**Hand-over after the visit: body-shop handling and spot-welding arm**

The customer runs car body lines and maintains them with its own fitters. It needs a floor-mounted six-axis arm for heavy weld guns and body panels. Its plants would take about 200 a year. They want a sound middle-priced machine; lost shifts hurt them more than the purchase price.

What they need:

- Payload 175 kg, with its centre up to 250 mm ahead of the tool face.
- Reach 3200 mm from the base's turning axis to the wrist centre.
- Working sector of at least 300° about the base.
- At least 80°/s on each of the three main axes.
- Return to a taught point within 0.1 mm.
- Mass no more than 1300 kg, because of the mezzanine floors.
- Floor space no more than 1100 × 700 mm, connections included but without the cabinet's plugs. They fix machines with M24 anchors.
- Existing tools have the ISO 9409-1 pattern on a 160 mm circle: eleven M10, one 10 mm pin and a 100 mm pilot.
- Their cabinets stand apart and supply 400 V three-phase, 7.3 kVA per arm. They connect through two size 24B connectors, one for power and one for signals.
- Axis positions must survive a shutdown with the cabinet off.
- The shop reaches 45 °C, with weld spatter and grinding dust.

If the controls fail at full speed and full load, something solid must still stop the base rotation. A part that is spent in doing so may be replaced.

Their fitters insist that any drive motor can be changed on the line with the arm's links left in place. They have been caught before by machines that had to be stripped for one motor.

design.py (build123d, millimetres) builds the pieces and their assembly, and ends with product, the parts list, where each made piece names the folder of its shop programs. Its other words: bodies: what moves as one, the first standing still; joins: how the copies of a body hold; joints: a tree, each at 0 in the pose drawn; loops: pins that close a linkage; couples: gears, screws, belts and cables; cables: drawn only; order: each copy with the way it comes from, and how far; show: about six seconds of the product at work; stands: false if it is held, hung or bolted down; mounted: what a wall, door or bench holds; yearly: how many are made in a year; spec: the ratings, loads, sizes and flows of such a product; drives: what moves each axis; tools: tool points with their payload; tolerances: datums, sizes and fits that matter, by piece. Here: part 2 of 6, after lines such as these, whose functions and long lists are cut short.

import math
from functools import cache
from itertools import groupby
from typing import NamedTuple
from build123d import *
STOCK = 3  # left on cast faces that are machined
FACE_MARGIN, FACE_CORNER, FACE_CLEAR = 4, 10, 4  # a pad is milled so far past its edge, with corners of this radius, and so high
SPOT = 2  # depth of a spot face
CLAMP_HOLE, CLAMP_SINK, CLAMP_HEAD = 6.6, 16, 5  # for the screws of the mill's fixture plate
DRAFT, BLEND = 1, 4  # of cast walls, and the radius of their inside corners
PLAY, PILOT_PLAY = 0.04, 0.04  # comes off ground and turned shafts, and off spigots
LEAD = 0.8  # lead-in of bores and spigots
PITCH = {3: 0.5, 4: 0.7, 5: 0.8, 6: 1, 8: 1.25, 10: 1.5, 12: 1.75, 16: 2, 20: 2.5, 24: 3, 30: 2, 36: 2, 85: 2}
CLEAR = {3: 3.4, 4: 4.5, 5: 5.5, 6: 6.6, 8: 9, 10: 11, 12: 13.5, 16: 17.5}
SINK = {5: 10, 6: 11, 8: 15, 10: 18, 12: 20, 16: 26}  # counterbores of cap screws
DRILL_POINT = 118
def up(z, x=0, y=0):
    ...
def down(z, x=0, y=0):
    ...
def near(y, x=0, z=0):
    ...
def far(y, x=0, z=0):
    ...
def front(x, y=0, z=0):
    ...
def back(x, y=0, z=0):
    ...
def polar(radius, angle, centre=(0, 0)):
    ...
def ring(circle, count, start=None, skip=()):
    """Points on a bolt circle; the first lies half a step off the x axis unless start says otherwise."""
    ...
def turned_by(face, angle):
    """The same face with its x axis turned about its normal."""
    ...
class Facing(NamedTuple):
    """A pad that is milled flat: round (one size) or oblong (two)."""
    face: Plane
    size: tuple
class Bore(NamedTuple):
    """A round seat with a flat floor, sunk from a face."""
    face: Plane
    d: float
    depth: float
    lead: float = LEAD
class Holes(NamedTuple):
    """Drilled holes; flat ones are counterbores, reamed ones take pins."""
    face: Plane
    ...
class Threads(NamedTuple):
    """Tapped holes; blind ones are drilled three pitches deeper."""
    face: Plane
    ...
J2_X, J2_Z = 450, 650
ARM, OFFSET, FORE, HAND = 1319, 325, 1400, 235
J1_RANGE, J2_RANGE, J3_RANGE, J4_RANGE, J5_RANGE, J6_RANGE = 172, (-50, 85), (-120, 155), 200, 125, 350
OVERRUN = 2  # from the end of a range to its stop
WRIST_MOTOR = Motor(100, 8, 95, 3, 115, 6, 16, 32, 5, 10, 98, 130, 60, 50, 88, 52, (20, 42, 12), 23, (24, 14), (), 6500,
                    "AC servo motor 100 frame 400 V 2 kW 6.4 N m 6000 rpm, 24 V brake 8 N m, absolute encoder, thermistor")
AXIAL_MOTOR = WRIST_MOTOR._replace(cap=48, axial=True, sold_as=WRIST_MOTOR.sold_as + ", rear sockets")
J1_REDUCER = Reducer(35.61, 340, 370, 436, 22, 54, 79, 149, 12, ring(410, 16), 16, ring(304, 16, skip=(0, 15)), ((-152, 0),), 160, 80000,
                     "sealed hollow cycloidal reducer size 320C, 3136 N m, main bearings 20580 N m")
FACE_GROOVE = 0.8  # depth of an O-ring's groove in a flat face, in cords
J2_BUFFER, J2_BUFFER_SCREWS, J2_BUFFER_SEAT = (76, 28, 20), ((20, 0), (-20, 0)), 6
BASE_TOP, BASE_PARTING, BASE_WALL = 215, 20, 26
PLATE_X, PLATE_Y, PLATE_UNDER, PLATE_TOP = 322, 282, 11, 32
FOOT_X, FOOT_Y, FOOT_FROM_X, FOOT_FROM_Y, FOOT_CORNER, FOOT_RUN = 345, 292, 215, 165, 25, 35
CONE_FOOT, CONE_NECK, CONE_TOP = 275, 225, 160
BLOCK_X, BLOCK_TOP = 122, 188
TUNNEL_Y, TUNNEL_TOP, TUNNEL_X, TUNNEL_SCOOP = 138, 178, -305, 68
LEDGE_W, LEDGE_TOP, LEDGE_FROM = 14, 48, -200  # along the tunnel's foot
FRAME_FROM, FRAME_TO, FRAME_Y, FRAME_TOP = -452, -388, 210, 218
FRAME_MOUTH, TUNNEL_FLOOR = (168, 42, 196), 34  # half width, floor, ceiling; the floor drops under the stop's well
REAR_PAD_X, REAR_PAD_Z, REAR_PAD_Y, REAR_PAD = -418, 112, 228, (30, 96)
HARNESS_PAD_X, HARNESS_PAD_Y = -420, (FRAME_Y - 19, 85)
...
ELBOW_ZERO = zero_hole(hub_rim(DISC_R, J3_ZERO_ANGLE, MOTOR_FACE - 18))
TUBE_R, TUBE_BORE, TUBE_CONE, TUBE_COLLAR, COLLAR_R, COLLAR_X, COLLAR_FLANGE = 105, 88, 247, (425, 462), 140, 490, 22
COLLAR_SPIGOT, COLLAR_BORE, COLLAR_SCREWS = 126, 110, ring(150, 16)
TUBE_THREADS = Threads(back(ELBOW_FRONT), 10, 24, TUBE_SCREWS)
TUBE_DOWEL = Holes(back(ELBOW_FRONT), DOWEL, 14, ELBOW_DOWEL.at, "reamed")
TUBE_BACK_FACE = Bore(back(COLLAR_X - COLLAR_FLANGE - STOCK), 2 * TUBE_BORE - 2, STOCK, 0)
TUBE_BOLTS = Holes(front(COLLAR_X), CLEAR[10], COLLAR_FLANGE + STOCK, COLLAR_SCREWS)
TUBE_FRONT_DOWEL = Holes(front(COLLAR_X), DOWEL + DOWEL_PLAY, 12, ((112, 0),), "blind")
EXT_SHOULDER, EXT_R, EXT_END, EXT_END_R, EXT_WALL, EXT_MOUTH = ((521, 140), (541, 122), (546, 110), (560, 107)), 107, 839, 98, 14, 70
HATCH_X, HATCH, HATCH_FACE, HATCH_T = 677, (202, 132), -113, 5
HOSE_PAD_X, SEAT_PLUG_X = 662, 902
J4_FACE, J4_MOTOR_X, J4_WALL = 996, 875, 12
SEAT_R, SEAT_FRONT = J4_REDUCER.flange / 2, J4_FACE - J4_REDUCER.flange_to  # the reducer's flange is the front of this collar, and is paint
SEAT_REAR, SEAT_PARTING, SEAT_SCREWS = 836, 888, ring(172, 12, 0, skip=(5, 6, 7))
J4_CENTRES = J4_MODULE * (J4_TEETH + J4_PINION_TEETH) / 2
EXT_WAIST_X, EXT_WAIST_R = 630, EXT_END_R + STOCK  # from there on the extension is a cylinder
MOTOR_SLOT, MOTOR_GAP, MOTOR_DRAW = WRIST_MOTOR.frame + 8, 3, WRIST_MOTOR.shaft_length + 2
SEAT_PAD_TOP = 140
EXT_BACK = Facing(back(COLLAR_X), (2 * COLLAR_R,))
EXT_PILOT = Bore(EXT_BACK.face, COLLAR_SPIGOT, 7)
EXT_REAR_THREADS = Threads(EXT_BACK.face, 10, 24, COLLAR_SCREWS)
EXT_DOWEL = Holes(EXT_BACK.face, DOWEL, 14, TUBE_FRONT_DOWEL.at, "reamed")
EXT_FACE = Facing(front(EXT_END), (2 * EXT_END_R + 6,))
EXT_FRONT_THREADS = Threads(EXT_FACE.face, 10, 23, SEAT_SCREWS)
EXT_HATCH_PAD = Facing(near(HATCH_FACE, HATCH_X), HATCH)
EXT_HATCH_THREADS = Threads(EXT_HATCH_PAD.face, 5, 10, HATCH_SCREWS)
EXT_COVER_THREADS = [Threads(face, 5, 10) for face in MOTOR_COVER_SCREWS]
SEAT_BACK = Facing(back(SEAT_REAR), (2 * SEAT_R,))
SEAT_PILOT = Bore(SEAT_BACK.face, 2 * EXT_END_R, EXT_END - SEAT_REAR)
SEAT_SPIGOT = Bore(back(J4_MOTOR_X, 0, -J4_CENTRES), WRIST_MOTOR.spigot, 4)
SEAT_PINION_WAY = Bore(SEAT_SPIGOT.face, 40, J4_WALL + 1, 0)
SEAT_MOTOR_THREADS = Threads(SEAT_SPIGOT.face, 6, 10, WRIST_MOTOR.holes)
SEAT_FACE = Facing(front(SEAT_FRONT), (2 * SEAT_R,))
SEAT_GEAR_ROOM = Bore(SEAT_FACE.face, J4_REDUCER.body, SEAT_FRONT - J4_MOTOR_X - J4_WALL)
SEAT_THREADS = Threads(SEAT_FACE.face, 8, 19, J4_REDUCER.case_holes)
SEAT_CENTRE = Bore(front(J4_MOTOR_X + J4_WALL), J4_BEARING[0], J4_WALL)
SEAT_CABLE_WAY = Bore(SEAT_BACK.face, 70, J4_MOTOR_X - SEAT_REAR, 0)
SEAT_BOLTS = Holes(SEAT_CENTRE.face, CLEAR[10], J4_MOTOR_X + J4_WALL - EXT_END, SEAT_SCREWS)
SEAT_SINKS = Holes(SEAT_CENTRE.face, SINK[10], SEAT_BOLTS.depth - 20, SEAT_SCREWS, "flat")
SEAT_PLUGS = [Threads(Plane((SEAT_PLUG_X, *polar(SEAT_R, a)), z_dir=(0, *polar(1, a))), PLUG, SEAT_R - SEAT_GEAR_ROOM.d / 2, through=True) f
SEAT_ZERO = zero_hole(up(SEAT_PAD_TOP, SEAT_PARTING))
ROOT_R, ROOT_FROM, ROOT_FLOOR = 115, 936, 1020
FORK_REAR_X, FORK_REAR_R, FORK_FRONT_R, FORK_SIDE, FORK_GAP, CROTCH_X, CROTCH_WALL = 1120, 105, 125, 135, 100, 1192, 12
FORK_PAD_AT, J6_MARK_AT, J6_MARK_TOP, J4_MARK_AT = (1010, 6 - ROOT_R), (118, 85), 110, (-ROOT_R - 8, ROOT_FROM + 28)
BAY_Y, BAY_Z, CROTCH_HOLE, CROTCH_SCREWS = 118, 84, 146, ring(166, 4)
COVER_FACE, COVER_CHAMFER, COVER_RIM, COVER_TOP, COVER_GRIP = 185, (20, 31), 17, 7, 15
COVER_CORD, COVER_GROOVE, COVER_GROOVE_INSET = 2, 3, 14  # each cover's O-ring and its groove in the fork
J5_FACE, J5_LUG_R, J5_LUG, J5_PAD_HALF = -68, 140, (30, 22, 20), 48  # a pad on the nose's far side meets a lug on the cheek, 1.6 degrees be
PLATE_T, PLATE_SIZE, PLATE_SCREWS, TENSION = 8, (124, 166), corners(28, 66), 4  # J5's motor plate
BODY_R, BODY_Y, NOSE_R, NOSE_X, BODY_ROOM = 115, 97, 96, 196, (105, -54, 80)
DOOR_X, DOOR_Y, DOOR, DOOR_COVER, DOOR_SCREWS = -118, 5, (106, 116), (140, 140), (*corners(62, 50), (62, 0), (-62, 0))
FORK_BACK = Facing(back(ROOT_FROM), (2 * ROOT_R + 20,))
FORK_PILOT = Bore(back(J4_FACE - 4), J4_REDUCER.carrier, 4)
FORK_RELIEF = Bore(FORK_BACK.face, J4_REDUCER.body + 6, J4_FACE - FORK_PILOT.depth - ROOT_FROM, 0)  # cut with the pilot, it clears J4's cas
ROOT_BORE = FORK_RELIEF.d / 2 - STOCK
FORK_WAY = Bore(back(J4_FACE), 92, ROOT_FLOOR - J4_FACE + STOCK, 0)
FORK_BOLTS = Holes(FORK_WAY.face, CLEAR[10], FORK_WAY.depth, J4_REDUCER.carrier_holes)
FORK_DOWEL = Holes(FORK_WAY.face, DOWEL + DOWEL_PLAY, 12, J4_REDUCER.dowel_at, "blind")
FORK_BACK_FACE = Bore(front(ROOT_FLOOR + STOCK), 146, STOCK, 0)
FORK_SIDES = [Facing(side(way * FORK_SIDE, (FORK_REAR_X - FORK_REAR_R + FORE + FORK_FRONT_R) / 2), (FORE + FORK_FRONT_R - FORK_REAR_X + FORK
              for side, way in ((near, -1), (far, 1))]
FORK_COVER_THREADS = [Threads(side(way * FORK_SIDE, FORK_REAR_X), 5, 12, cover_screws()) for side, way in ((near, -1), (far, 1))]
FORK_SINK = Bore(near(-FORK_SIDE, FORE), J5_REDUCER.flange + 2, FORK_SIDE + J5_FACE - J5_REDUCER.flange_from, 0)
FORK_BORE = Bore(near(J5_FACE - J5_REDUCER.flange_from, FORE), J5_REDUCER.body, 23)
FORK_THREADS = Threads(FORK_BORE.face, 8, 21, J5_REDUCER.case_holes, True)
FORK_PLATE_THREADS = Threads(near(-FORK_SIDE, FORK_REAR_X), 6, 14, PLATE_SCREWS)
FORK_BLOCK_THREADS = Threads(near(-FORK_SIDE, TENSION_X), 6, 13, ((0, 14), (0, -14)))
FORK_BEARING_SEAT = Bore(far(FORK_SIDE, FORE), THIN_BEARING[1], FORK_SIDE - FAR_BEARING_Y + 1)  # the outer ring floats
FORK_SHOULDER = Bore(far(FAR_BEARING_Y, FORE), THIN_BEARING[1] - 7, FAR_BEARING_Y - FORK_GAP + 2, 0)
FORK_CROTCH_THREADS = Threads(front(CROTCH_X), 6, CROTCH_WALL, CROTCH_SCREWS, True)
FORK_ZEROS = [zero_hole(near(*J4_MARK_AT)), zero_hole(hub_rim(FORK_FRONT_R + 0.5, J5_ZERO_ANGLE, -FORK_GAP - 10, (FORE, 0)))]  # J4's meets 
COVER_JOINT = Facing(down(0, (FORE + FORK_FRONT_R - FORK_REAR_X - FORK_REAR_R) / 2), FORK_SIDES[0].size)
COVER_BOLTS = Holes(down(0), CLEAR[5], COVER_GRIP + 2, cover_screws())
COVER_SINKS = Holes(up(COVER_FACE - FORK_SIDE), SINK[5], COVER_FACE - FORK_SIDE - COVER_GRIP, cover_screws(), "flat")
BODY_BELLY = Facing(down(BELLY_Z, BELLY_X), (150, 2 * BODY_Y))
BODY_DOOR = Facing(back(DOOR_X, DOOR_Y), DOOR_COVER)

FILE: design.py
# ================================================================ Features
def spun(points):
    """A solid of revolution about z from (radius, z) points."""
    with BuildPart() as part:
        with BuildSketch(Plane.XZ):
            Polygon(*points, align=None)
        revolve(axis=Axis.Z)
    return part.part


def cutter(feature):
    """The room that a machined feature clears, with its face at z = 0."""
    if isinstance(feature, Facing):
        if len(feature.size) == 1:
            r = feature.size[0] / 2 + FACE_MARGIN
            return spun([(0, 0), (r, 0), (r, FACE_CLEAR), (0, FACE_CLEAR)])
        with BuildPart() as room:
            block(Plane.XY, *(side + 2 * FACE_MARGIN for side in feature.size), FACE_CLEAR, FACE_CORNER)
        return room.part
    tip = 1 / math.tan(math.radians(DRILL_POINT / 2))
    if isinstance(feature, Bore):
        r, c = feature.d / 2, feature.lead
        return spun([(0, 1), (r + c, 1), *([(r + c, 0), (r, -c)] if c else []), (r, -feature.depth), (0, -feature.depth)])
    if isinstance(feature, Threads):
        r, pitch = feature.size / 2, PITCH[feature.size]
        core, deep = r - pitch / 2, feature.depth + 3 * pitch
        tip *= 2 * core <= 25  # larger drills end flat
        floor = [(r, -feature.depth - 3), (0, -feature.depth - 3)] if feature.through else [(r, -feature.depth), (core, -feature.depth), (core, -deep), (0, -deep - core * tip)]
        return spun([(0, 1), (r, 1), *floor])
    r, depth = feature.d / 2, feature.depth + (feature.kind == "through")
    return spun([(0, 1), (r, 1), (r, -depth), (0, -depth - r * tip * (feature.kind in ("blind", "reamed")))])


def machine(*features):
    """Cuts facings, bores, holes and threads into the piece that is being built."""
    for feature in features:
        tool = cutter(feature)
        with Locations(*places(feature)):
            add(tool, mode=Mode.SUBTRACT)


def places(feature, lift=0):
    """Where the holes of a feature lie, lift above its face."""
    return [feature.face.location * Pos(x, y, lift) for x, y in getattr(feature, "at", ((0, 0),))]


def drawn(plan, face, height, taper=0, mode=Mode.ADD):
    """Draws a sketch out from a face, narrowing by the taper."""
    with BuildPart() as body:
        extrude(plan, height, taper=taper)
    with Locations(face):
        add(body.part, mode=mode)


def disc(face, d, height, taper=0, mode=Mode.ADD):
    """A round boss or room standing on a face."""
    turn([(0, 0), (d / 2, 0), (d / 2 - height * math.tan(math.radians(taper)), height), (0, height)], face, mode)


def block(face, w, h, height, radius=0, taper=0, mode=Mode.ADD):
    """An oblong boss or room standing on a face; a radius of half its width makes it a slot."""
    with BuildSketch() as plan:
        if radius == min(w, h) / 2:
            SlotOverall(max(w, h), min(w, h), rotation=90 * (h > w))
        elif radius:
            RectangleRounded(w, h, radius)
        else:
            Rectangle(w, h)
    drawn(plan.sketch, face, height, taper, mode)


def prism(face, points, height, radius=0, taper=0, mode=Mode.ADD):
    """A polygon drawn out from a face."""
    anticlockwise = sum(a[0] * b[1] - a[1] * b[0] for a, b in zip(points, [*points[1:], points[0]])) > 0
    with BuildSketch() as plan:
        Polygon(*(points if anticlockwise else points[::-1]), align=None)
        if radius:
            fillet(plan.vertices(), radius)
    drawn(plan.sketch, face, height, taper, mode)


def turn(points, axis=Plane.XY, mode=Mode.ADD):
    """A turned profile of (radius, height) points about the normal of a plane."""
    body = spun(points)
    with Locations(axis):
        add(body, mode=mode)


def blend(casting, radius=BLEND):
    """Rounds the inside corners that the last feature has made."""
    fillet(casting.edges(Select.NEW).filter_by(lambda edge: edge.is_interior), radius)


def tangent(point, radius, side, centre=(0, 0)):
    """Where a line from the point touches a circle; side 1 lies anticlockwise of the point."""
    dx, dy = point[0] - centre[0], point[1] - centre[1]
    return polar(radius, math.degrees(math.atan2(dy, dx) + side * math.acos(radius / math.hypot(dx, dy))), centre)


def mirrored(points):
    """Half an outline with y over 0, closed by its mirror image."""
    return [*points, *((x, -y) for x, y in reversed(points))]


def stepped(start, steps, inside=False):
    """The outline of a row of diameters as (radius, z) points, with its outer corners broken."""
    way, points = (1 if inside else -1), []
    for k, (d, end) in enumerate(steps):
        begin = steps[k - 1][1] if k else start
        drops = [way * (steps[n][0] - d) / 2 if 0 <= n < len(steps) else 2 * LEAD for n in (k - 1, k + 1)]
        a, b = (round(min(LEAD, max(drop, 0) / 2, (end - begin) / 4), 1) * bool(d) for drop in drops)
        points += [*([(d / 2 + way * a, begin)] if a else []), (d / 2, begin + a), (d / 2, end - b), *([(d / 2 + way * b, end)] if b else [])]
    return points


def is_inside(piece, groove):
    """Whether a groove is cut from the bore: less metal lies between its floor and that than between its floor and the outside."""
    d, z = groove[0], (groove[1] + groove[2]) / 2
    outer, inner = (next((size for size, end in steps if end > z), 0) for steps in (piece.outside, piece.inside))
    return bool(inner) and d ** 2 - inner ** 2 < outer ** 2 - d ** 2


def lathe(piece, axis=Plane.XY):
    """Adds a turned piece: its outside, less its bores and grooves."""
    end, widest = piece.outside[-1][1], max(d for d, z in piece.outside)
    with BuildPart() as part:
        turn([(0, piece.start), *stepped(piece.start, piece.outside), (0, end)])
        bores = stepped(piece.start, piece.inside, True)
        for solid, run in groupby(bores, lambda point: point[0] == 0):
            if not solid:
                run = list(run)
                turn([(0, run[0][1]), *run, (0, run[-1][1])], mode=Mode.SUBTRACT)
        for groove in piece.grooves:
            (d, low, high), mouth = groove, 0 if is_inside(piece, groove) else widest
            turn([(d / 2, low), (d / 2, high), (mouth, high), (mouth, low)], mode=Mode.SUBTRACT)
    with Locations(axis):
        add(part.part)

# ================================================================ Castings: skin, cored room, machining
@cache
def base_skin():
    quarter = [(FOOT_FROM_X - FOOT_RUN, PLATE_Y), (FOOT_FROM_X, FOOT_Y), (FOOT_X - FOOT_CORNER, FOOT_Y), (FOOT_X, FOOT_Y - FOOT_CORNER), (FOOT_X, FOOT_FROM_Y), (PLATE_X, FOOT_FROM_Y - FOOT_RUN)]
    outline = mirrored([*((-x, y) for x, y in reversed(quarter)), *quarter])
    with BuildSketch() as tunnel:
        Polygon(*mirrored([(0, TUNNEL_Y), (FRAME_TO, TUNNEL_Y), (FRAME_TO, FRAME_Y), (FRAME_FROM - STOCK - 4, FRAME_Y)]), align=None)
        fillet(tunnel.vertices().filter_by(lambda v: v.X < -1 and abs(v.Y) < TUNNEL_Y + 1), TUNNEL_SCOOP)
    with BuildSketch() as ledge:
        Polygon(*mirrored([(LEDGE_FROM, TUNNEL_Y + LEDGE_W), (FRAME_TO + LEDGE_W, TUNNEL_Y + LEDGE_W), (FRAME_TO + LEDGE_W, FRAME_Y - 3), (FRAME_TO - LEDGE_W, FRAME_Y - 3)]), align=None)
        fillet(ledge.vertices().filter_by(lambda v: v.X < LEDGE_FROM - 1 and abs(v.Y) < TUNNEL_Y + LEDGE_W + 1), TUNNEL_SCOOP - LEDGE_W)
    with BuildPart() as skin:
        drawn(tunnel.sketch, up(BASE_PARTING), FRAME_TOP - BASE_PARTING, DRAFT)
        split(bisect_by=front(FRAME_FROM))
        prism(near(-300), [(10, TUNNEL_TOP), (TUNNEL_X, TUNNEL_TOP), (FRAME_TO - 4, FRAME_TOP - 3), (FRAME_TO - 4, 300), (10, 300)], -600, mode=Mode.SUBTRACT)
        block(up(BASE_PARTING, 0, -PLATE_Y / 2), 2 * BLOCK_X, PLATE_Y, BLOCK_TOP - BASE_PARTING, 8, DRAFT)
        fillet(skin.edges().filter_by_position(Axis.Z, BLOCK_TOP - 0.1, BLOCK_TOP + 0.1).filter_by(lambda e: abs(e.center().X) < BLOCK_X), 3)
        turn([(0, BASE_PARTING), (CONE_FOOT + 6, BASE_PARTING), (CONE_FOOT + 5.5, PLATE_TOP), (CONE_FOOT - 2, PLATE_TOP + 5), (CONE_NECK, CONE_TOP), (CONE_NECK - 1, BASE_TOP + STOCK), (0, BASE_TOP + STOCK)])
        blend(skin, 6)
        prism(up(BASE_PARTING), outline, PLATE_TOP - BASE_PARTING, taper=DRAFT)
        prism(down(BASE_PARTING), outline, BASE_PARTING + STOCK, taper=DRAFT)
        for size in ((2 * FOOT_FROM_X, 800), (800, 2 * FOOT_FROM_Y)):  # the plate stands on its four feet
            block(up(-STOCK), *size, PLATE_UNDER + STOCK, taper=20, mode=Mode.SUBTRACT)
        block(up(STOP_SEAT + STOP_KEY, -STOP_RADIUS), *STOP_WELL, FRAME_TOP - STOP_SEAT, 12, -2 * DRAFT, Mode.SUBTRACT)
        for way, side in ((-1, near), (1, far)):  # pads for the user's hose brackets and for the harness
            block(side(way * (FRAME_Y - 10), REAR_PAD_X, REAR_PAD_Z), *REAR_PAD, REAR_PAD_Y - FRAME_Y + 10, 5, 3)
            blend(skin)
            block(up(FRAME_TOP - 2, HARNESS_PAD_X, way * HARNESS_PAD_Y[0]), 54, 28, 10, 4, 5)
            block(up(FRAME_TOP - 2, HARNESS_PAD_X, way * HARNESS_PAD_Y[1]), 30, 36, 17, 4, 5)
            blend(skin)
        drawn(ledge.sketch, up(BASE_PARTING), LEDGE_TOP - BASE_PARTING, DRAFT)
    return skin.part


@cache
def base_room():
    half, floor, ceiling = FRAME_MOUTH
    with BuildPart() as room:
        prism(up(floor), mirrored([(0, TUNNEL_Y - BASE_WALL), (TUNNEL_X - 45, TUNNEL_Y - BASE_WALL), (FRAME_TO - 24, half), (FRAME_FROM - 20, half)]), ceiling - floor)
        prism(near(-300), [(10, TUNNEL_TOP - 26), (TUNNEL_X - 45, TUNNEL_TOP - 26), (FRAME_TO - 22, ceiling + 1), (10, ceiling + 1)], -600, mode=Mode.SUBTRACT)
        block(up(PLATE_TOP + 6, 0, (BASE_WALL - PLATE_Y) / 2), 2 * (BLOCK_X - BASE_WALL), PLATE_Y - BASE_WALL, BLOCK_TOP - PLATE_TOP - 34, 12)
        bore = J1_REDUCER.body / 2 - STOCK
        turn([(0, PLATE_TOP), (CONE_FOOT - BASE_WALL - 24, PLATE_TOP), (CONE_FOOT - BASE_WALL - 6, PLATE_TOP + 12), (CONE_NECK - BASE_WALL, CONE_TOP - 4), (bore, CONE_TOP + 14), (bore, BASE_TOP + 20), (0, BASE_TOP + 20)])
        block(up(TUNNEL_FLOOR, FRAME_TO / 2), -FRAME_TO, 2 * (TUNNEL_Y - BASE_WALL), floor - TUNNEL_FLOOR, 12)
        well = STOP_WELL[0] + 2 * WELL_WALL + 4
        block(near(-TUNNEL_Y, -STOP_RADIUS, STOP_SEAT - WELL_WALL + FRAME_TOP / 2), well, FRAME_TOP, -2 * TUNNEL_Y, 16, mode=Mode.SUBTRACT)
        for way in (1, -1):
            block(up(0, -STOP_RADIUS, way * (BAR_SCREWS + WELL_POST / 2)), WELL_POST, 2 * WELL_POST, STOP_SEAT, WELL_POST / 2, mode=Mode.SUBTRACT)
    return room.part


def make_base():
    with BuildPart() as base:
        add(base_skin())
        add(base_room(), mode=Mode.SUBTRACT)
        block(*BASE_STOP_SEAT, mode=Mode.SUBTRACT)
        machine(BASE_FEET, BASE_FACE, BASE_BORE, BASE_THREADS, BASE_SPOTS, BASE_ANCHORS, BASE_PINS, BASE_DRAIN, BASE_STOP_THREADS, BASE_WELL_DRAIN, BASE_BOX_THREADS, BASE_EARTH_THREAD)
        machine(*BASE_PAD_THREADS, BASE_PLATE_THREADS, BASE_EYE_THREADS, BASE_ZERO)
    return base.part


RING_FACE = Facing(down(0), (RING_D,))
RING_RECESS = Bore(down(0), J1_REDUCER.flange + 1, J1_REDUCER.flange_to - J1_REDUCER.flange_from - 1, 0)
RING_BORE = Bore(down(RING_RECESS.depth), J1_REDUCER.body, RING_H - 1 - RING_RECESS.depth)
RING_PARTING = RING_RECESS.depth - STOCK
RING_TOP = Facing(up(RING_H - 1), (RING_D,))
RING_BOLTS = Holes(up(NOTCH_FLOOR - SPOT), CLEAR[12], NOTCH_FLOOR - SPOT - RING_RECESS.depth, J1_REDUCER.case_holes)
RING_CLAMPS = Holes(RING_TOP.face, CLAMP_HOLE, RING_BORE.depth, ring(406, 4))  # hold it on the mill
RING_CLAMP_SINKS = [Holes(face, CLAMP_SINK, CLAMP_HEAD, RING_CLAMPS.at, "blind") for face in (RING_TOP.face, RING_BORE.face)]
RING_SPOTS = Holes(up(NOTCH_FLOOR), SINK[12], SPOT, J1_REDUCER.case_holes, "flat")


@cache
def ring_skin():
    """z = 0 lies 1 above the base, so that the screws clamp the reducer's flange."""
    r, bore, recess = RING_D / 2, RING_BORE.d / 2 - STOCK, RING_RECESS.d / 2 - STOCK
    with BuildPart() as notch:
        block(down(RING_H + 3, NOTCH_BACK + 32), 70, NOTCH_W + 13, RING_H + 3 - NOTCH_FLOOR, 16, NOTCH_TAPER)
    with BuildPart() as skin:
        turn([(recess, -STOCK), (r, -STOCK), (r + 0.5, RING_PARTING), (r - 0.5, RING_H + 2), (bore, RING_H + 2), (bore - 1, RING_PARTING), (recess - 1, RING_PARTING)])
        add([Rot(0, 0, 360 * (k + 0.5) / len(RING_BOLTS.at)) * notch.part for k in range(len(RING_BOLTS.at))], mode=Mode.SUBTRACT)
    return skin.part


def make_notched_ring():
    with BuildPart() as notched:
        add(ring_skin())
        machine(RING_FACE, RING_RECESS, RING_BORE, RING_TOP, RING_SPOTS, RING_BOLTS, RING_CLAMPS, *RING_CLAMP_SINKS)
    return notched.part


def haunch(foot, low, high, crest, corner):
    """A pyramid that leans from its foot toward the turret's wall."""
    with BuildPart() as pyramid:
        for z, share in ((low, 1), (high, crest)):
            with BuildSketch(up(z, *HAUNCH_APEX)) as section:
                Polygon(*((share * (x - HAUNCH_APEX[0]), share * (y - HAUNCH_APEX[1])) for x, y in foot[::-1]), align=None)
                fillet(section.vertices(), share * corner)
        loft(ruled=True)
    add(pyramid.part)

@cache
def turret_skin():
    hub, pivot = (J2_X, J2_Z), (PIVOT_X, PIVOT_Z)
    with BuildSketch() as deck:
        Circle(TURRET_R)
        Polygon((100, NOSE_Y), (PIVOT_X, NOSE_Y), (PIVOT_X, PIVOT_END - 20), NOSE_TIP, (140, 165), align=None)
        fillet(deck.vertices().filter_by(lambda v: v.X > 0 and abs(v.Y) > 1), 20)
    with BuildPart() as wall:  # carries J2
        with BuildSketch(near(WALL_FAR)):
            with Locations(hub):
                Circle(WALL_R)
            heel, toe = (WALL_FOOT, TURRET_DECK - 10), (PIVOT_X + 2, PIVOT_Z + 48)
            Polygon(heel, (PIVOT_X - 30, heel[1]), toe, tangent(toe, WALL_R, 1, hub), hub, tangent(heel, WALL_R, -1, hub), align=None)
        extrude(amount=WALL_FAR - WALL_NEAR)
        fillet(wall.faces().sort_by(Axis.Y)[-1].edges().filter_by(lambda e: e.center().Z > PIVOT_Z), 6)
    with BuildPart() as boss:  # carries the balancer
        disc(near(PIVOT_END, *pivot), 2 * PIVOT_R, PIVOT_END - PIVOT_FACE + STOCK)
        fillet(boss.edges().sort_by(Axis.Y)[-1], 16)
    with BuildPart() as shoulder:
        add(wall.part)
        add(boss.part)
        blend(shoulder, PIVOT_BLEND)
    with BuildPart() as skin:
        drawn(deck.sketch, up(TURRET_RIM), TURRET_DECK - TURRET_RIM, DRAFT)
        fillet(skin.faces().sort_by(Axis.Z)[-1].edges(), 4)
        prism(near(100), [(TURRET_R + 2, TURRET_RIM), (PIVOT_X - 40, PIVOT_Z - PIVOT_R + 4), (600, PIVOT_Z - PIVOT_R + 4), (600, TURRET_RIM - 1), (TURRET_R + 2, TURRET_RIM - 1)], 400, mode=Mode.SUBTRACT)
        block(Plane(turned_by(up(TURRET_RIM), J1_ZERO_ANGLE).location * Pos(GAUGE_PAD_R - 22, 0)), 44, 92, TURRET_DECK - TURRET_RIM - 2, 8, DRAFT)  # pad for J1's zero gauge
        blend(skin, 3)
        disc(down(TURRET_RIM), 2 * SKIRT_R, TURRET_RIM - TURRET_UNDER, 3)
        disc(down(TURRET_DECK - 20, STOP_RADIUS), PEG_BOSS, TURRET_DECK - 20 - PEG_SEAT + STOCK, 3)
        blend(skin)
        for pad in TURRET_PADS[:2]:
            disc(pad.face.offset(-5), pad.size[0], 5 + STOCK, 5)
        block(TURRET_PADS[2].face.offset(-5), TURRET_PADS[2].size[0] - 12, TURRET_PADS[2].size[1] - 16, 5 + STOCK, 24, 5)
        haunch(HAUNCH_FOOT, TURRET_DECK - 2, HAUNCH_TOP, HAUNCH_CREST, HAUNCH_CORNER)
        blend(skin, 12)
        add(boss.part)
        blend(skin)
        add(shoulder.part)
        ahead, behind = STOP_ANGLES
        prism(near(WALL_NEAR + 20), [stop_seat(LUG_FROM, ahead), stop_seat(LUG_TO + 4, ahead), pivot, polar(LUG_FROM, ahead - 26, hub)], WALL_NEAR + 20 - LUG_NEAR, 4)
        block(TURRET_BUFFER_THREADS[0].face, 2 * (LUG_Y - LUG_NEAR), 2 * PIVOT_R, J2_BUFFER[2], mode=Mode.SUBTRACT)  # the seat runs on across the boss
        prism(near(WALL_FAR - 20), [stop_seat(LUG_FROM, behind), stop_seat(LUG_TO + 4, behind), polar(LUG_TO + 4, behind + 17, hub), polar(LUG_FROM, behind + 27, hub)], WALL_FAR - 20 - LUG_NEAR, 4)
    return skin.part


@cache
def turret_room():
    with BuildSketch(near(WALL_FAR - WALL_SKIN)) as wall:
        Polygon(*WALL_ROOM, align=None)
        with Locations((J2_X, J2_Z)):
            Circle(WALL_HUB, mode=Mode.SUBTRACT)
        fillet(wall.vertices(), 5)
    with BuildPart() as room:
        under, roof = TURRET_UNDER - 10, J1_FACE + TURRET_GEAR_ROOM.depth - STOCK
        turn([(0, under), (TURRET_PILOT.d / 2 - STOCK, under), (TURRET_PILOT.d / 2 - STOCK, J1_FACE - STOCK), (TURRET_GEAR_ROOM.d / 2 - STOCK, J1_FACE - STOCK), (TURRET_GEAR_ROOM.d / 2 - STOCK, roof),
              (TURRET_CENTRE.d / 2 - STOCK, roof), (TURRET_CENTRE.d / 2 - STOCK, TURRET_PAD + 10), (0, TURRET_PAD + 10)])
        pilot, way, motor = TURRET_J2["pilot"].d / 2 - STOCK, TURRET_J2["way"].d / 2 - STOCK, TURRET_MOTOR_ROOM.d / 2 - STOCK
        turn([(0, WALL_NEAR - 10), (pilot, WALL_NEAR - 10), (pilot, CARRIER_FACE - STOCK), (way, CARRIER_FACE - STOCK), (way, MOTOR_FACE + STOCK), (motor, MOTOR_FACE + STOCK), (motor, WALL_FAR + 10), (0, WALL_FAR + 10)], far(0, J2_X, J2_Z))
        disc(far(PIN_SCREW_SEAT + STOCK, PIVOT_X, PIVOT_Z), PIVOT_BORE, WALL_FAR - PIN_SCREW_SEAT)
        disc(near(PIVOT_FACE + TURRET_PIN["bore"].depth - STOCK, PIVOT_X, PIVOT_Z), PIN_D - 2 * STOCK, 60)
        haunch(HOLLOW_FOOT, HOLLOW_FLOOR, HOLLOW_TOP, HOLLOW_CREST, 12)
        extrude(wall.sketch, WALL_FAR - WALL_NEAR - 2 * WALL_SKIN, dir=(0, -1, 0))
        prism(up(TURRET_RIM + 1), HOLLOW_WINDOW, HOLLOW_FLOOR - TURRET_RIM, 12)
        disc(up(TURRET_RIM, STOP_RADIUS), PEG_BOSS, HOLLOW_TOP - TURRET_RIM, mode=Mode.SUBTRACT)  # solid round the stop peg's socket
    return room.part


def make_turret():
    with BuildPart() as turret:
        add(turret_skin())
        add(turret_room(), mode=Mode.SUBTRACT)
        machine(TURRET_PILOT, TURRET_GEAR_ROOM, TURRET_DOWEL, TURRET_PEG_PAD, TURRET_PEG_SOCKET, TURRET_PEG_THREAD)
        machine(*TURRET_PADS, TURRET_CENTRE, TURRET_TUBE_THREADS, TURRET_PINION_ROOM, TURRET_NECK_THREADS, TURRET_BOLTS, TURRET_SINKS, HAUNCH_SINKS, TURRET_ARCH_THREADS, TURRET_PLUGS)
        machine(TURRET_MOTOR_ROOM, *TURRET_J2.values(), *TURRET_PIN.values(), *TURRET_BUFFER_THREADS, TURRET_CLIP_THREAD, TURRET_DRAIN, TURRET_DRAIN_WAY, TURRET_HOIST, *TURRET_ZEROS)
    return turret.part


ARCH_SOLE = Facing(down(TURRET_PAD, -(ARCH_OUT + ARCH_IN) / 2, (ARCH_FOOT - ARCH_W / 2) / 2), TURRET_PADS[2].size)
ARCH_BOLTS = Holes(up(TURRET_PAD + ARCH_FOOT_H + SPOT), CLEAR[10], ARCH_FOOT_H + SPOT, ARCH_SCREWS)
ARCH_SPOTS = Holes(ARCH_BOLTS.face, 20, SPOT, ARCH_SCREWS, "flat")
ARCH_WAY = Bore(up(ARCH_TOP + 1), GROMMET_HOLE, ARCH_TOP - ARCH_UNDER + 3, 0)


def arch_outline(inset, y):
    foot = TURRET_PAD - STOCK + 2 * inset
    with BuildSketch(near(y)) as side:
        Polygon((-ARCH_OUT + inset, foot), (-ARCH_IN - inset, foot), (-ARCH_IN - inset, ARCH_UNDER + inset), (ARCH_END - inset, ARCH_UNDER + inset), (ARCH_END - inset, ARCH_TOP - inset), (-ARCH_OUT + inset, ARCH_TOP - inset), align=None)
        fillet(side.vertices().sort_by_distance((-ARCH_OUT, ARCH_TOP, 0))[0], ARCH_BEND - inset)
        fillet(side.vertices().sort_by_distance((-ARCH_IN, ARCH_UNDER, 0))[0], ARCH_INNER_BEND + inset)
    return side.sketch


@cache
def arch_skin():
    """A channel, open toward the motor, that holds the harness over J1's axis."""
    outside = arch_outline(0, ARCH_W / 2)
    with BuildPart() as skin:
        extrude(outside, ARCH_W, taper=DRAFT)
        spine = skin.faces().sort_by(Axis.Y)[0].edges()
        fillet([spine.sort_by(Axis.X)[0]], 16)
        block(far(ARCH_W / 2, -ARCH_OUT + 48, TURRET_PAD + (ARCH_FOOT_H + SPOT - STOCK) / 2), 72, ARCH_FOOT_H + SPOT + STOCK, ARCH_FOOT - ARCH_W / 2, taper=DRAFT)
    return skin.part


@cache
def arch_room():
    inside = arch_outline(ARCH_WALL, ARCH_W / 2)
    with BuildPart() as room:
        extrude(inside, ARCH_W - ARCH_WALL - 4, taper=2)
        fillet(room.faces().sort_by(Axis.Y)[0].edges(), 4)
    return room.part


def make_cable_arch():
    with BuildPart() as arch:
        add(arch_skin())
        add(arch_room(), mode=Mode.SUBTRACT)
        machine(ARCH_SOLE, ARCH_SPOTS, ARCH_BOLTS, ARCH_WAY)
    return arch.part


def arm_outline(y, inset=0):
    """Two hubs, and straight flanks that meet in a long arc at the waist."""
    r, waist = ARM_HUB - inset, (WAIST_X - inset, WAIST_Z)
    low, high = tangent(waist, r, -1), tangent(waist, r, 1, (0, ARM))
    with BuildSketch(near(y)) as outline:
        with BuildLine():
            FilletPolyline(low, waist, high, radius=WAIST_R + inset)
            ThreePointArc(high, (0, ARM + r), (-high[0], high[1]))
            FilletPolyline((-high[0], high[1]), (-waist[0], WAIST_Z), (-low[0], low[1]), radius=WAIST_R + inset)
            ThreePointArc((-low[0], low[1]), (0, -r), low)
        make_face()
    return outline.sketch


@cache
def arm_skin():
    outline = arm_outline(ARM_FAR)
    with BuildPart() as skin:
        extrude(outline, ARM_FAR - ARM_NEAR, dir=(0, -1, 0), taper=0)
        draft(skin.faces().filter_by(lambda f: abs(f.normal_at().Y) < 0.1), near(ARM_FAR), DRAFT)
        chamfer(skin.faces().sort_by(Axis.Y)[0].edges(), ARM_CHAMFER - 1)
        fillet(skin.edges().filter_by_position(Axis.Y, ARM_NEAR - 1, ARM_NEAR + ARM_CHAMFER + 2).filter_by(lambda e: e.bounding_box().size.Y < 1), 10)
        turn([(0, ARM_STEP), (ARM_STEP_R - 25, ARM_STEP), (ARM_STEP_R, ARM_FAR + 0.5), (0, ARM_FAR + 0.5)], far(0, 0, ARM), Mode.SUBTRACT)
        for way in (1, -1):  # lugs for the stops of J2 and J3
            prism(near(ARM_FAR), [(way * x, z) for x, z in (polar(ARM_HUB - 8, LUG_ANGLE), polar(LUG_TO, LUG_ANGLE), polar(LUG_TO, LUG_ANGLE + 3), polar(ARM_HUB + 45, LUG_ANGLE + 17))], ARM_FAR - LUG_NEAR, 3, DRAFT)
            prism(far(ARM_STEP - 2), [(way * x, -z) for x, z in (polar(r, J3_STOP_ANGLE - a, (0, ARM)) for r, a in ((J3_LUG_FROM, 0), (J3_LUG_TO, 0), (J3_LUG_TO, J3_STOP_SPAN), (J3_LUG_FROM, J3_STOP_SPAN)))], J3_STOP_TOP - ARM_STEP + 2, 3)
        for pad in ARM_WINDOW_PADS:
            block(pad.face.offset(-5), *pad.size, 5 + STOCK, pad.size[0] / 2, 5)
            blend(skin, 2)
        disc(near(ARM_NEAR + 2, 0, PIN_Z), 2 * PIN_BOSS, ARM_NEAR + 2 - PIVOT_FACE + STOCK, 25)
        blend(skin)
        for height, sideways, upward in GUARD_FLARE:
            with BuildSketch(near(ARM_NEAR - height, 0, ARM_GUARD_PAD.face.origin.Z + (upward - sideways / 2) / 2)):
                RectangleRounded(ARM_GUARD_PAD.size[0] + 2 * sideways, ARM_GUARD_PAD.size[1] + upward + sideways / 2, 16 + sideways)
        loft()
    return skin.part


@cache
def arm_room():
    outline = arm_outline(ARM_FAR - ARM_WALL, ARM_WALL)
    with BuildPart() as room:
        extrude(outline, ARM_FAR - ARM_NEAR - 2 * ARM_WALL, dir=(0, -1, 0))
        chamfer(room.faces().sort_by(Axis.Y)[0].edges(), ARM_CHAMFER - 9)
        fillet(room.faces().sort_by(Axis.Y)[-1].edges(), BLEND)
        for z, r in ((0, ARM_HUB + 8), (ARM, ARM_STEP_R), (PIN_Z, 42)):  # hub walls and the post behind the balancer's pin
            disc(near(0, 0, z), 2 * r, -ARM_NEAR, mode=Mode.SUBTRACT)
        for z in WINDOW_Z:
            block(far(ARM_FAR - ARM_WALL - 1, 0, z), *WINDOW, ARM_WALL + 20, WINDOW[0] / 2)
        for sink, bore in zip(ARM_SINKS, ARM_BORES):
            wide, narrow = sink.d / 2 - STOCK, bore.d / 2 - STOCK
            turn([(0, HUB_FLOOR), (narrow - 4, HUB_FLOOR), (narrow, HUB_FLOOR + 4), (narrow, FLANGE_SEAT + STOCK), (wide, FLANGE_SEAT + STOCK), (wide, ARM_FAR + 10), (0, ARM_FAR + 10)], far(0, 0, bore.face.origin.Z))
    return room.part


def make_lower_arm():
    with BuildPart() as arm:
        add(arm_skin())
        add(arm_room(), mode=Mode.SUBTRACT)
        machine(*ARM_SINKS, *ARM_BORES, *ARM_THREADS, *ARM_WINDOW_PADS, *ARM_WINDOW_THREADS, *ARM_PIN.values())
        machine(ARM_GUARD_PAD, ARM_GUARD_BOLTS, ARM_CLAMP_SINKS, ARM_GUARD_SPOTS, *ARM_BUFFER_THREADS, *ARM_PLUGS, ARM_BRACKET_THREADS, ARM_RAIL_THREADS, ARM_HOIST, *ARM_ZEROS)
    return arm.part


@cache
def guard_skin():
    """A hollow post on the arm, a blade over the balancer and two pads for the user's hoses."""
    post = far(GUARD_BLADE, 0, (GUARD_POST + GUARD_TOP) / 2)
    with BuildPart() as skin:
        block(near(GUARD_BLADE, 0, (GUARD_END + GUARD_TOP) / 2), 2 * GUARD_HALF, GUARD_TOP - GUARD_END, GUARD_BLADE - GUARD_FACE, 16, DRAFT)
        fillet(skin.faces().sort_by(Axis.Y)[0].edges(), 4)
        block(post, 2 * GUARD_HALF, GUARD_TOP - GUARD_POST, GUARD_SEAT + STOCK - GUARD_BLADE, 16, DRAFT)
        block(near(GUARD_SEAT + STOCK, 0, post.origin.Z), 2 * (GUARD_HALF - GUARD_WALL - 2), GUARD_TOP - GUARD_POST - 2 * GUARD_WALL - 4, GUARD_SEAT + STOCK - GUARD_BLADE, 10, 1.5, Mode.SUBTRACT)
        for z in {z for x, z in GUARD_SCREWS}:  # cross ribs that take the screws
            block(far(GUARD_BLADE, 0, WINDOW_Z[1] + z), 2 * GUARD_HALF - 12, 26, GUARD_SEAT + STOCK - GUARD_BLADE, taper=DRAFT)
            blend(skin)
        for z in GUARD_PADS:
            block(near(GUARD_FACE + 4, 0, z), *GUARD_PAD[:2], GUARD_PAD[2] + 4, 4, DRAFT)
            blend(skin, 2)
    return skin.part


def make_balancer_guard():
    with BuildPart() as guard:
        add(guard_skin())
        machine(GUARD_FOOT, GUARD_THREADS)
    return guard.part


@cache
def elbow_skin():
    axis = front(0, 0, OFFSET)
    with BuildPart() as neck:
        with BuildSketch(near(80)) as side:
            heel, toe = (ELBOW_REAR, OFFSET - 85), ELBOW_FRONT - 6
            Polygon(heel, tangent(heel, DISC_R - 1, 1), (0, 0), (DISC_R - 1, 0), (DISC_R + 2, 115), (toe, 150), (toe, OFFSET), (heel[0], OFFSET), align=None)
            fillet(side.vertices().sort_by_distance((*heel, 0))[0], HEEL_BLEND)
        extrude(amount=240)
        with BuildSketch(Plane.YZ) as flare:
            with BuildLine():
                Polyline(NECK_FAR[-1], (MOTOR_FACE, 0), (NECK_NEAR[0][0], 0), NECK_NEAR[0])
                ThreePointArc(*NECK_NEAR)
                Polyline(NECK_NEAR[-1], (NECK_NEAR[-1][0], OFFSET), (NECK_FAR[0][0], OFFSET), NECK_FAR[0])
                ThreePointArc(*NECK_FAR)
            make_face()
            with Locations((0, OFFSET)):
                Circle(BARREL_R - 0.5)
            fillet(flare.vertices().filter_by_position(Axis.Y, OFFSET - BARREL_R - 1, OFFSET - BARREL_R / 2).filter_by_position(Axis.X, 0, BARREL_R), NECK_BLEND)
        extrude(amount=300, both=True, mode=Mode.INTERSECT)
    with BuildPart() as web:
        with BuildSketch(Plane.YZ.offset(WEB_X)):
            with BuildLine():
                ThreePointArc(*WEB_EDGE)
                Polyline(WEB_EDGE[-1], (WEB_EDGE[-1][0], WEB_TOP), (MOTOR_FACE - 10, WEB_TOP), (MOTOR_FACE - 10, WEB_EDGE[0][1]), WEB_EDGE[0])
            make_face()
        extrude(amount=WEB_T, dir=(1, 0, 0))
    with BuildPart() as buttress:
        with BuildSketch(Plane.YZ) as flank:
            Polygon(BUTTRESS_FOOT, BUTTRESS_KNEE, tangent(BUTTRESS_KNEE, BARREL_R - 0.5, 1, (0, OFFSET)), (BUTTRESS_FOOT[0], OFFSET), align=None)
            fillet(flank.vertices().sort_by_distance((*BUTTRESS_KNEE, 0))[0], BUTTRESS_R)
        extrude(amount=BUTTRESS_T / 2, both=True)
        for end in buttress.faces().filter_by(Axis.X):
            extrude(end, BUTTRESS_RUN, taper=BUTTRESS_SLOPE)
    with BuildPart() as cove:  # room for the rear cover
        disc(back(ELBOW_REAR, 0, OFFSET), 2 * (BARREL_R + FACE_MARGIN + COVE_R), 120)
        fillet(cove.faces().sort_by(Axis.X)[-1].edges(), COVE_R)
    with BuildPart() as skin:
        disc(near(MOTOR_FACE), 2 * DISC_R, MOTOR_FACE - DISC_NEAR)
        fillet(skin.edges().filter_by(GeomType.CIRCLE), 6)
        disc(far(MOTOR_FACE - 1), ELBOW_MOTOR_PAD.d - 8, STOCK + 1)
        add(neck.part)
        add(buttress.part)
        add(cove.part, mode=Mode.SUBTRACT)
        turn([(0, ELBOW_REAR - STOCK), (BARREL_R - 2, ELBOW_REAR - STOCK), (BARREL_R, ELBOW_REAR + 6), (BARREL_R, ELBOW_FRONT + STOCK), (0, ELBOW_FRONT + STOCK)], axis)
        block(near(0, TOP_LUG_X, OFFSET + TOP_LUG[2] - 30), TOP_LUG[0], 60, TOP_LUG[1], 5, DRAFT)
        block(near(SIDE_PAD_Y, ELBOW_REAR + 26 + SIDE_PAD[0] / 2, OFFSET).offset(-38), SIDE_PAD[0] + 44, SIDE_PAD[1] + 44, 38, 44, 30)
        prism(near(MOTOR_FACE - 6), [polar(DISC_R - 8, J3_LUG_ANGLE - J3_LUG_HALF), polar(J3_LUG_TO, J3_LUG_ANGLE - J3_LUG_HALF), polar(J3_LUG_TO, J3_LUG_ANGLE + J3_LUG_HALF), polar(DISC_R - 8, J3_LUG_ANGLE + J3_LUG_HALF)],
              MOTOR_FACE - 6 - J3_LUG_NEAR, 3)
        add(web.part)
    return skin.part


@cache
def elbow_room():
    with BuildPart() as room:
        flange, mouth = ELBOW_FRONT - ELBOW_FLANGE - STOCK, TUBE_BORE
        turn([(0, ELBOW_REAR - 20), (ELBOW_BORE, ELBOW_REAR - 20), (ELBOW_BORE, flange), (mouth, flange), (mouth, ELBOW_FRONT + 20), (0, ELBOW_FRONT + 20)], front(0, 0, OFFSET))
        prism(front(NECK_ROOM_X[0]), NECK_ROOM, NECK_ROOM_X[1] - NECK_ROOM_X[0], 8)
        pilot, way = ELBOW_J3["pilot"].d / 2 - STOCK, ELBOW_J3["way"].d / 2 - STOCK
        turn([(0, DISC_NEAR - 10), (pilot, DISC_NEAR - 10), (pilot, CARRIER_FACE - STOCK), (way, CARRIER_FACE - STOCK), (way, MOTOR_FACE + 10), (0, MOTOR_FACE + 10)], far(0))
        inner, outer, deep = DISC_RELIEF
        turn([(inner, -10), (outer, -10), (outer, deep - 6), (outer - 6, deep), (inner + 6, deep), (inner, deep - 6)], far(DISC_NEAR))
        disc(near(0, *polar(DISC_R, J3_LUG_ANGLE)), 96, 20 - DISC_NEAR, mode=Mode.SUBTRACT)  # solid behind the stop lug
    return room.part


def make_elbow_housing():
    with BuildPart() as elbow:
        add(elbow_skin())
        add(elbow_room(), mode=Mode.SUBTRACT)
        machine(ELBOW_MOTOR_PAD, *ELBOW_J3.values(), ELBOW_BRACKET_THREADS, ELBOW_LUG_THREADS, ELBOW_ZERO)
        machine(ELBOW_FACE, ELBOW_PILOT, ELBOW_BOLTS, ELBOW_DOWEL, ELBOW_BACK, ELBOW_SPOTS, ELBOW_COVER_THREADS)
    return elbow.part


SPIGOT_H = 5
TUBE_ENDS = (ELBOW_FRONT - SPIGOT_H, COLLAR_X + SPIGOT_H)


@cache
def tube_skin():
    rear, fore = TUBE_ENDS[0] - STOCK, TUBE_ENDS[1] + STOCK
    with BuildPart() as skin:
        with BuildSketch():
            Polygon((rear, 0), (fore, 0), (fore, COLLAR_SPIGOT / 2 + STOCK), (COLLAR_X + STOCK, COLLAR_SPIGOT / 2 + 2 * STOCK), (COLLAR_X + STOCK, COLLAR_R), (TUBE_COLLAR[1], COLLAR_R), (TUBE_COLLAR[0], TUBE_R), (TUBE_CONE, TUBE_R),
                    (ELBOW_FRONT + 7, BARREL_R), (ELBOW_FRONT - STOCK, BARREL_R), (ELBOW_FRONT - STOCK, TUBE_SPIGOT / 2 + 2 * STOCK), (rear, TUBE_SPIGOT / 2 + STOCK), align=None)
        revolve(axis=Axis.X)
        fillet(skin.edges().filter_by(GeomType.CIRCLE).filter_by_position(Axis.X, ELBOW_FRONT + 1, COLLAR_X - 1), 10)
    return skin.part


@cache
def tube_room():
    flange = COLLAR_X - COLLAR_FLANGE - STOCK
    with BuildPart() as room:
        turn([(0, ELBOW_FRONT - 30), (TUBE_BORE, ELBOW_FRONT - 30), (TUBE_BORE, flange), (COLLAR_BORE / 2, flange), (COLLAR_BORE / 2, COLLAR_X + 30), (0, COLLAR_X + 30)], front(0))
    return room.part


def spigot_cut(d, face, end):
    """What is taken off the end of a casting to leave a spigot; (radius, height) points."""
    way, r = math.copysign(1, end - face), (d - PILOT_PLAY) / 2
    return [(0, end), (r - LEAD, end), (r, end - way * LEAD), (r, face), (COLLAR_R + 5, face), (COLLAR_R + 5, end + way * 10), (0, end + way * 10)]

def make_forearm_tube():
    with BuildPart() as tube:
        add(tube_skin())
        add(tube_room(), mode=Mode.SUBTRACT)
        turn(spigot_cut(TUBE_SPIGOT, ELBOW_FRONT, TUBE_ENDS[0]), front(0), Mode.SUBTRACT)
        turn(spigot_cut(COLLAR_SPIGOT, COLLAR_X, TUBE_ENDS[1]), front(0), Mode.SUBTRACT)
        machine(TUBE_THREADS, TUBE_DOWEL, TUBE_BACK_FACE, TUBE_BOLTS, TUBE_FRONT_DOWEL)
    return tube.part


EXT_SPIGOT_H = 6
SLOT_REAR = J4_MOTOR_X - AXIAL_MOTOR.length - MOTOR_DRAW - MOTOR_GAP
CAP_SLOT, CAP_SLOT_LENGTH = AXIAL_MOTOR.cap + 2 * MOTOR_GAP, AXIAL_MOTOR.cap_length + 12  # for the motor's cap and sockets


@cache
def extension_skin():
    with BuildPart() as skin:
        with BuildSketch() as half:
            Polygon((COLLAR_X - STOCK, 0), (EXT_END + STOCK, 0), (EXT_END + STOCK, EXT_WAIST_R), (EXT_WAIST_X, EXT_WAIST_R), *reversed(EXT_SHOULDER), (COLLAR_X - STOCK, COLLAR_R), align=None)
            fillet(half.vertices().filter_by_position(Axis.X, COLLAR_X + 1, EXT_SHOULDER[2][0] + 1), 8)
        revolve(axis=Axis.X)
        block(near(-60, HATCH_X), HATCH[0] + 6, HATCH[1] + 6, -60 - HATCH_FACE + STOCK, HATCH[1] / 2 - 6, 3)
        blend(skin, 2 * BLEND)
        with Locations(near(0, HOSE_PAD_X, EXT_END_R), far(0, HOSE_PAD_X, EXT_END_R)):  # pad for a hose clamp
            block(Plane.XY, 24, 32, 35, 3, 2)
        blend(skin)
    return skin.part


@cache
def extension_room():
    with BuildPart() as room:
        mouth = COLLAR_BORE / 2
        turn([(0, COLLAR_X - 20), (mouth, COLLAR_X - 20), (mouth, COLLAR_X + 36), (EXT_R - EXT_WALL - 12, COLLAR_X + 38), (EXT_R - EXT_WALL, COLLAR_X + 54), (EXT_WAIST_R - EXT_WALL, EXT_WAIST_X),
              (EXT_WAIST_R - EXT_WALL, EXT_END - 50), (EXT_MOUTH, EXT_END - 34), (EXT_MOUTH, EXT_END + 20), (0, EXT_END + 20)], front(0))
        block(near(0, HATCH_X), HATCH[0] - 50, HATCH[1] - 62, -HATCH_FACE + 20, HATCH[1] / 2 - 31)
        block(down(0, (SLOT_REAR + J4_MOTOR_X) / 2), J4_MOTOR_X - SLOT_REAR, AXIAL_MOTOR.body + 2 * MOTOR_GAP, 130, 4)
        block(down(0, SLOT_REAR), 2 * CAP_SLOT_LENGTH, CAP_SLOT, 130, 6)
    return room.part


def make_forearm_extension():
    with BuildPart() as extension:
        add(extension_skin())
        add(extension_room(), mode=Mode.SUBTRACT)
        r = EXT_END_R - PILOT_PLAY / 2
        turn([(r - LEAD, EXT_END), (r, EXT_END - LEAD), (r, EXT_END - EXT_SPIGOT_H), (r + 10, EXT_END - EXT_SPIGOT_H), (r + 10, EXT_END + 5), (r - LEAD, EXT_END + 5)], front(0), Mode.SUBTRACT)
        machine(EXT_BACK, EXT_PILOT, EXT_REAR_THREADS, EXT_DOWEL, EXT_FACE, EXT_FRONT_THREADS, EXT_HATCH_PAD, EXT_HATCH_THREADS, *EXT_COVER_THREADS)
    return extension.part


SEAT_POCKET = (back(SEAT_REAR, 0, -J4_CENTRES - 15), MOTOR_SLOT + 24, MOTOR_SLOT - 2, J4_MOTOR_X - SEAT_REAR, 11)


@cache
def seat_skin():
    with BuildPart() as skin:
        turn([(0, SEAT_REAR - STOCK), (SEAT_R - 9, SEAT_REAR - STOCK), (SEAT_R - 0.3, SEAT_REAR + 6), (SEAT_R + 0.5, SEAT_PARTING), (SEAT_R - 0.4, SEAT_FRONT + STOCK), (0, SEAT_FRONT + STOCK)], front(0))
        for side in (back, front):
            block(side(SEAT_PARTING, 0, SEAT_R), 2 * (SEAT_PAD_TOP - SEAT_R), 70, 10, 3, 3)  # pad for J4's zero gauge
        block(back(SEAT_PARTING, 0, -J4_CENTRES - 20), 64, WRIST_MOTOR.frame + 4, 20, 12, DRAFT)  # chin for the motor's lower screws
        block(front(SEAT_PARTING, 0, -J4_CENTRES - 20), 64, WRIST_MOTOR.frame + 4, 8, 12, 20)
        disc(back(SEAT_FRONT + STOCK), SEAT_GEAR_ROOM.d - 2 * STOCK, SEAT_GEAR_ROOM.depth, 2, Mode.SUBTRACT)
    return skin.part


def make_j4_seat():
    with BuildPart() as seat:
        add(seat_skin())
        face, w, h, depth, radius = SEAT_POCKET
        block(face.offset(STOCK), w, h, -depth - STOCK, radius, mode=Mode.SUBTRACT)
        machine(SEAT_BACK, SEAT_PILOT, SEAT_CABLE_WAY, SEAT_SPIGOT, SEAT_PINION_WAY, SEAT_MOTOR_THREADS)
        machine(SEAT_FACE, SEAT_GEAR_ROOM, SEAT_THREADS, SEAT_CENTRE, SEAT_BOLTS, SEAT_SINKS, *SEAT_PLUGS, SEAT_ZERO)
    return seat.part


def oval(face, small, large):
    """A circle about J5's motor and one about J5, and their tangents."""
    span = FORE - FORK_REAR_X
    angle = 90 + math.degrees(math.asin((large - small) / span))
    with BuildSketch(face) as outline:
        with BuildLine():
            Line(polar(small, -angle), polar(large, -angle, (span, 0)))
            ThreePointArc(polar(large, -angle, (span, 0)), (span + large, 0), polar(large, angle, (span, 0)))
            Line(polar(large, angle, (span, 0)), polar(small, angle))
            ThreePointArc(polar(small, angle), (-small, 0), polar(small, -angle))
        make_face()
    return outline.sketch


def wrist_outline(face, inset=0):
    return oval(face, FORK_REAR_R - inset, FORK_FRONT_R - inset)


@cache
def fork_skin():
    halves = [wrist_outline(side(0, FORK_REAR_X), -2.4) for side in (near, far)]
    with BuildPart() as skin:
        for half in halves:
            extrude(half, FORK_SIDE + STOCK, taper=DRAFT)
        turn([(0, ROOT_FROM - STOCK), (ROOT_R, ROOT_FROM - STOCK), (ROOT_R, 1050), (FORK_REAR_R - 6, CROTCH_X - 30), (0, CROTCH_X - 30)], front(0))
        blend(skin)
        block(up(-200, CROTCH_X + 200), 400, 2 * FORK_GAP, 400, 14, mode=Mode.SUBTRACT)
        block(near(*J4_MARK_AT).offset(-28), 56, 36, 28, 4, 3)  # pad for J4's zero gauge
        blend(skin)
        block(near(-FORK_GAP, FORE + FORK_FRONT_R), 24, 36, 24, 4, 3)  # pad for the user's hose guide
        blend(skin)
        with Locations(near(0, *FORK_PAD_AT), far(0, *FORK_PAD_AT)):  # pad for a hose clamp
            block(Plane.XY, 50, 38, 35, 4, 2)
        blend(skin)
        for way in (1, -1):  # J5's stops
            block(Plane(turned_by(near(FORK_GAP + 2, FORE), way * (J5_RANGE + OVERRUN)).location * Pos(J5_LUG_R, way * (J5_PAD_HALF + J5_LUG[1] / 2))), *J5_LUG, 4, DRAFT)
    return skin.part


@cache
def fork_room():
    m = WRIST_MOTOR
    with BuildPart() as room:
        bay, step = CROTCH_X - CROTCH_WALL, ROOT_FROM + FORK_RELIEF.depth - STOCK
        block(up(-BAY_Z, (ROOT_FLOOR + STOCK + bay) / 2), bay - ROOT_FLOOR - STOCK, 2 * BAY_Y, 2 * BAY_Z, 12)
        extrude(wrist_outline(near(BAY_Y, FORK_REAR_X), 12), 2 * BAY_Y, mode=Mode.INTERSECT)
        turn([(0, ROOT_FROM - 20), (ROOT_BORE, ROOT_FROM - 20), (ROOT_BORE, step), (FORK_PILOT.d / 2 - STOCK, step), (FORK_PILOT.d / 2 - STOCK, J4_FACE - STOCK), (FORK_WAY.d / 2 - STOCK, J4_FACE - STOCK),
              (FORK_WAY.d / 2 - STOCK, ROOT_FLOOR + STOCK), (BAY_Z - 4, ROOT_FLOOR + STOCK), (BAY_Z - 4, FORK_REAR_X), (CROTCH_HOLE / 2, FORK_REAR_X), (CROTCH_HOLE / 2, CROTCH_X + 10), (0, CROTCH_X + 10)], front(0))
        block(near(FORK_SIDE + 20, FORK_REAR_X), m.frame + 2 * TENSION + 4, m.frame + 6, 2 * FORK_SIDE + 40, 8)  # J5's motor passes, and J6's cables behind it
        block(near(FORK_SIDE + 20, FORK_REAR_X - m.frame / 2), 64, 44, 2 * FORK_SIDE + 40, 8)
        disc(near(-FORK_GAP + 10, FORE), FORK_BORE.d - 2 * STOCK, 70)
        disc(far(FORK_GAP - 10, FORE), FORK_SHOULDER.d - 2 * STOCK, 70)
    return room.part


def make_wrist_fork():
    grooves = [wrist_outline(threads.face, COVER_GROOVE_INSET - COVER_GROOVE / 2) - wrist_outline(threads.face, COVER_GROOVE_INSET + COVER_GROOVE / 2) for threads in FORK_COVER_THREADS]
    with BuildPart() as fork:
        add(fork_skin())
        add(fork_room(), mode=Mode.SUBTRACT)
        machine(FORK_BACK, FORK_RELIEF, FORK_PILOT, FORK_WAY, FORK_BACK_FACE, FORK_BOLTS, FORK_DOWEL, *FORK_SIDES, *FORK_COVER_THREADS, FORK_CROTCH_THREADS)
        machine(FORK_SINK, FORK_BORE, FORK_THREADS, FORK_PLATE_THREADS, FORK_BLOCK_THREADS, FORK_BEARING_SEAT, FORK_SHOULDER, *FORK_ZEROS)
        for groove in grooves:
            extrude(groove, -FACE_GROOVE * COVER_CORD, mode=Mode.SUBTRACT)
    return fork.part


@cache
def cover_skin():
    """Its joint face lies on z = 0."""
    height, (across, deep) = COVER_FACE - FORK_SIDE, COVER_CHAMFER
    outside = [wrist_outline(up(z), inset) for z, inset in ((-STOCK, -0.2), (height - deep, 0.4), (height, across))]
    with BuildPart() as skin:
        loft(outside, ruled=True)
        fillet(skin.edges().filter_by_position(Axis.Z, 1, height + 1).filter_by(lambda e: e.bounding_box().size.Z < 1), 6)
    return skin.part


@cache
def cover_room():
    height = COVER_FACE - FORK_SIDE
    inside = [wrist_outline(up(z), inset) for z, inset in ((-STOCK - 1, COVER_RIM), (height - COVER_CHAMFER[1] + 8, COVER_RIM + 1), (height - COVER_TOP, COVER_RIM + 8))]
    with BuildPart() as room:
        loft(inside, ruled=True)
        fillet(room.faces().sort_by(Axis.Z)[-1].edges(), 4)
    return room.part


def make_wrist_cover():
    with BuildPart() as cover:
        add(cover_skin())
        add(cover_room(), mode=Mode.SUBTRACT)
        machine(COVER_JOINT, COVER_SINKS, COVER_BOLTS)
    return cover.part


@cache
def body_skin():
    cheek = tangent((NOSE_X - 40, NOSE_R - 22), BODY_R - 1, 1)
    with BuildPart() as skin:
        for side in (near, far):
            disc(side(0), 2 * BODY_R + 1, BODY_Y, DRAFT)
        fillet(skin.edges().filter_by(GeomType.CIRCLE).filter_by(lambda e: abs(e.center().Y) > 1), 6)
        turn([(0, 0), (NOSE_R - 7, 0), (NOSE_R - 3, NOSE_X - 40), (NOSE_R + 1, NOSE_X - 30), (NOSE_R + 1, NOSE_X + STOCK), (0, NOSE_X + STOCK)], front(0))
        for side in (near, far):
            prism(side(0), mirrored([(0, BODY_R - 20), cheek, (NOSE_X - 40, NOSE_R - 22)]), 55, taper=DRAFT)  # gussets above and below the nose
        with Locations(near(0, *J6_MARK_AT), far(0, *J6_MARK_AT)):  # pad for J6's zero gauge
            block(Plane.XY, 22, 2 * (J6_MARK_TOP - J6_MARK_AT[1]), 22, 4, 2)
        blend(skin)
        block(far(60, J5_LUG_R - 5), J5_LUG[0] + 10, 2 * J5_PAD_HALF + 1, BODY_Y - 60, 3, DRAFT)  # meets J5's stops
        block(BODY_BELLY.face.offset(-40), 136, 106, 40 + STOCK, 14, 2)
        block(BODY_BELLY.face.offset(STOCK), 200, 200, 20, mode=Mode.SUBTRACT)
        block(BODY_DOOR.face.offset(-40), *(side + 5 for side in DOOR_COVER), 40 + STOCK, 14, 2)
    return skin.part
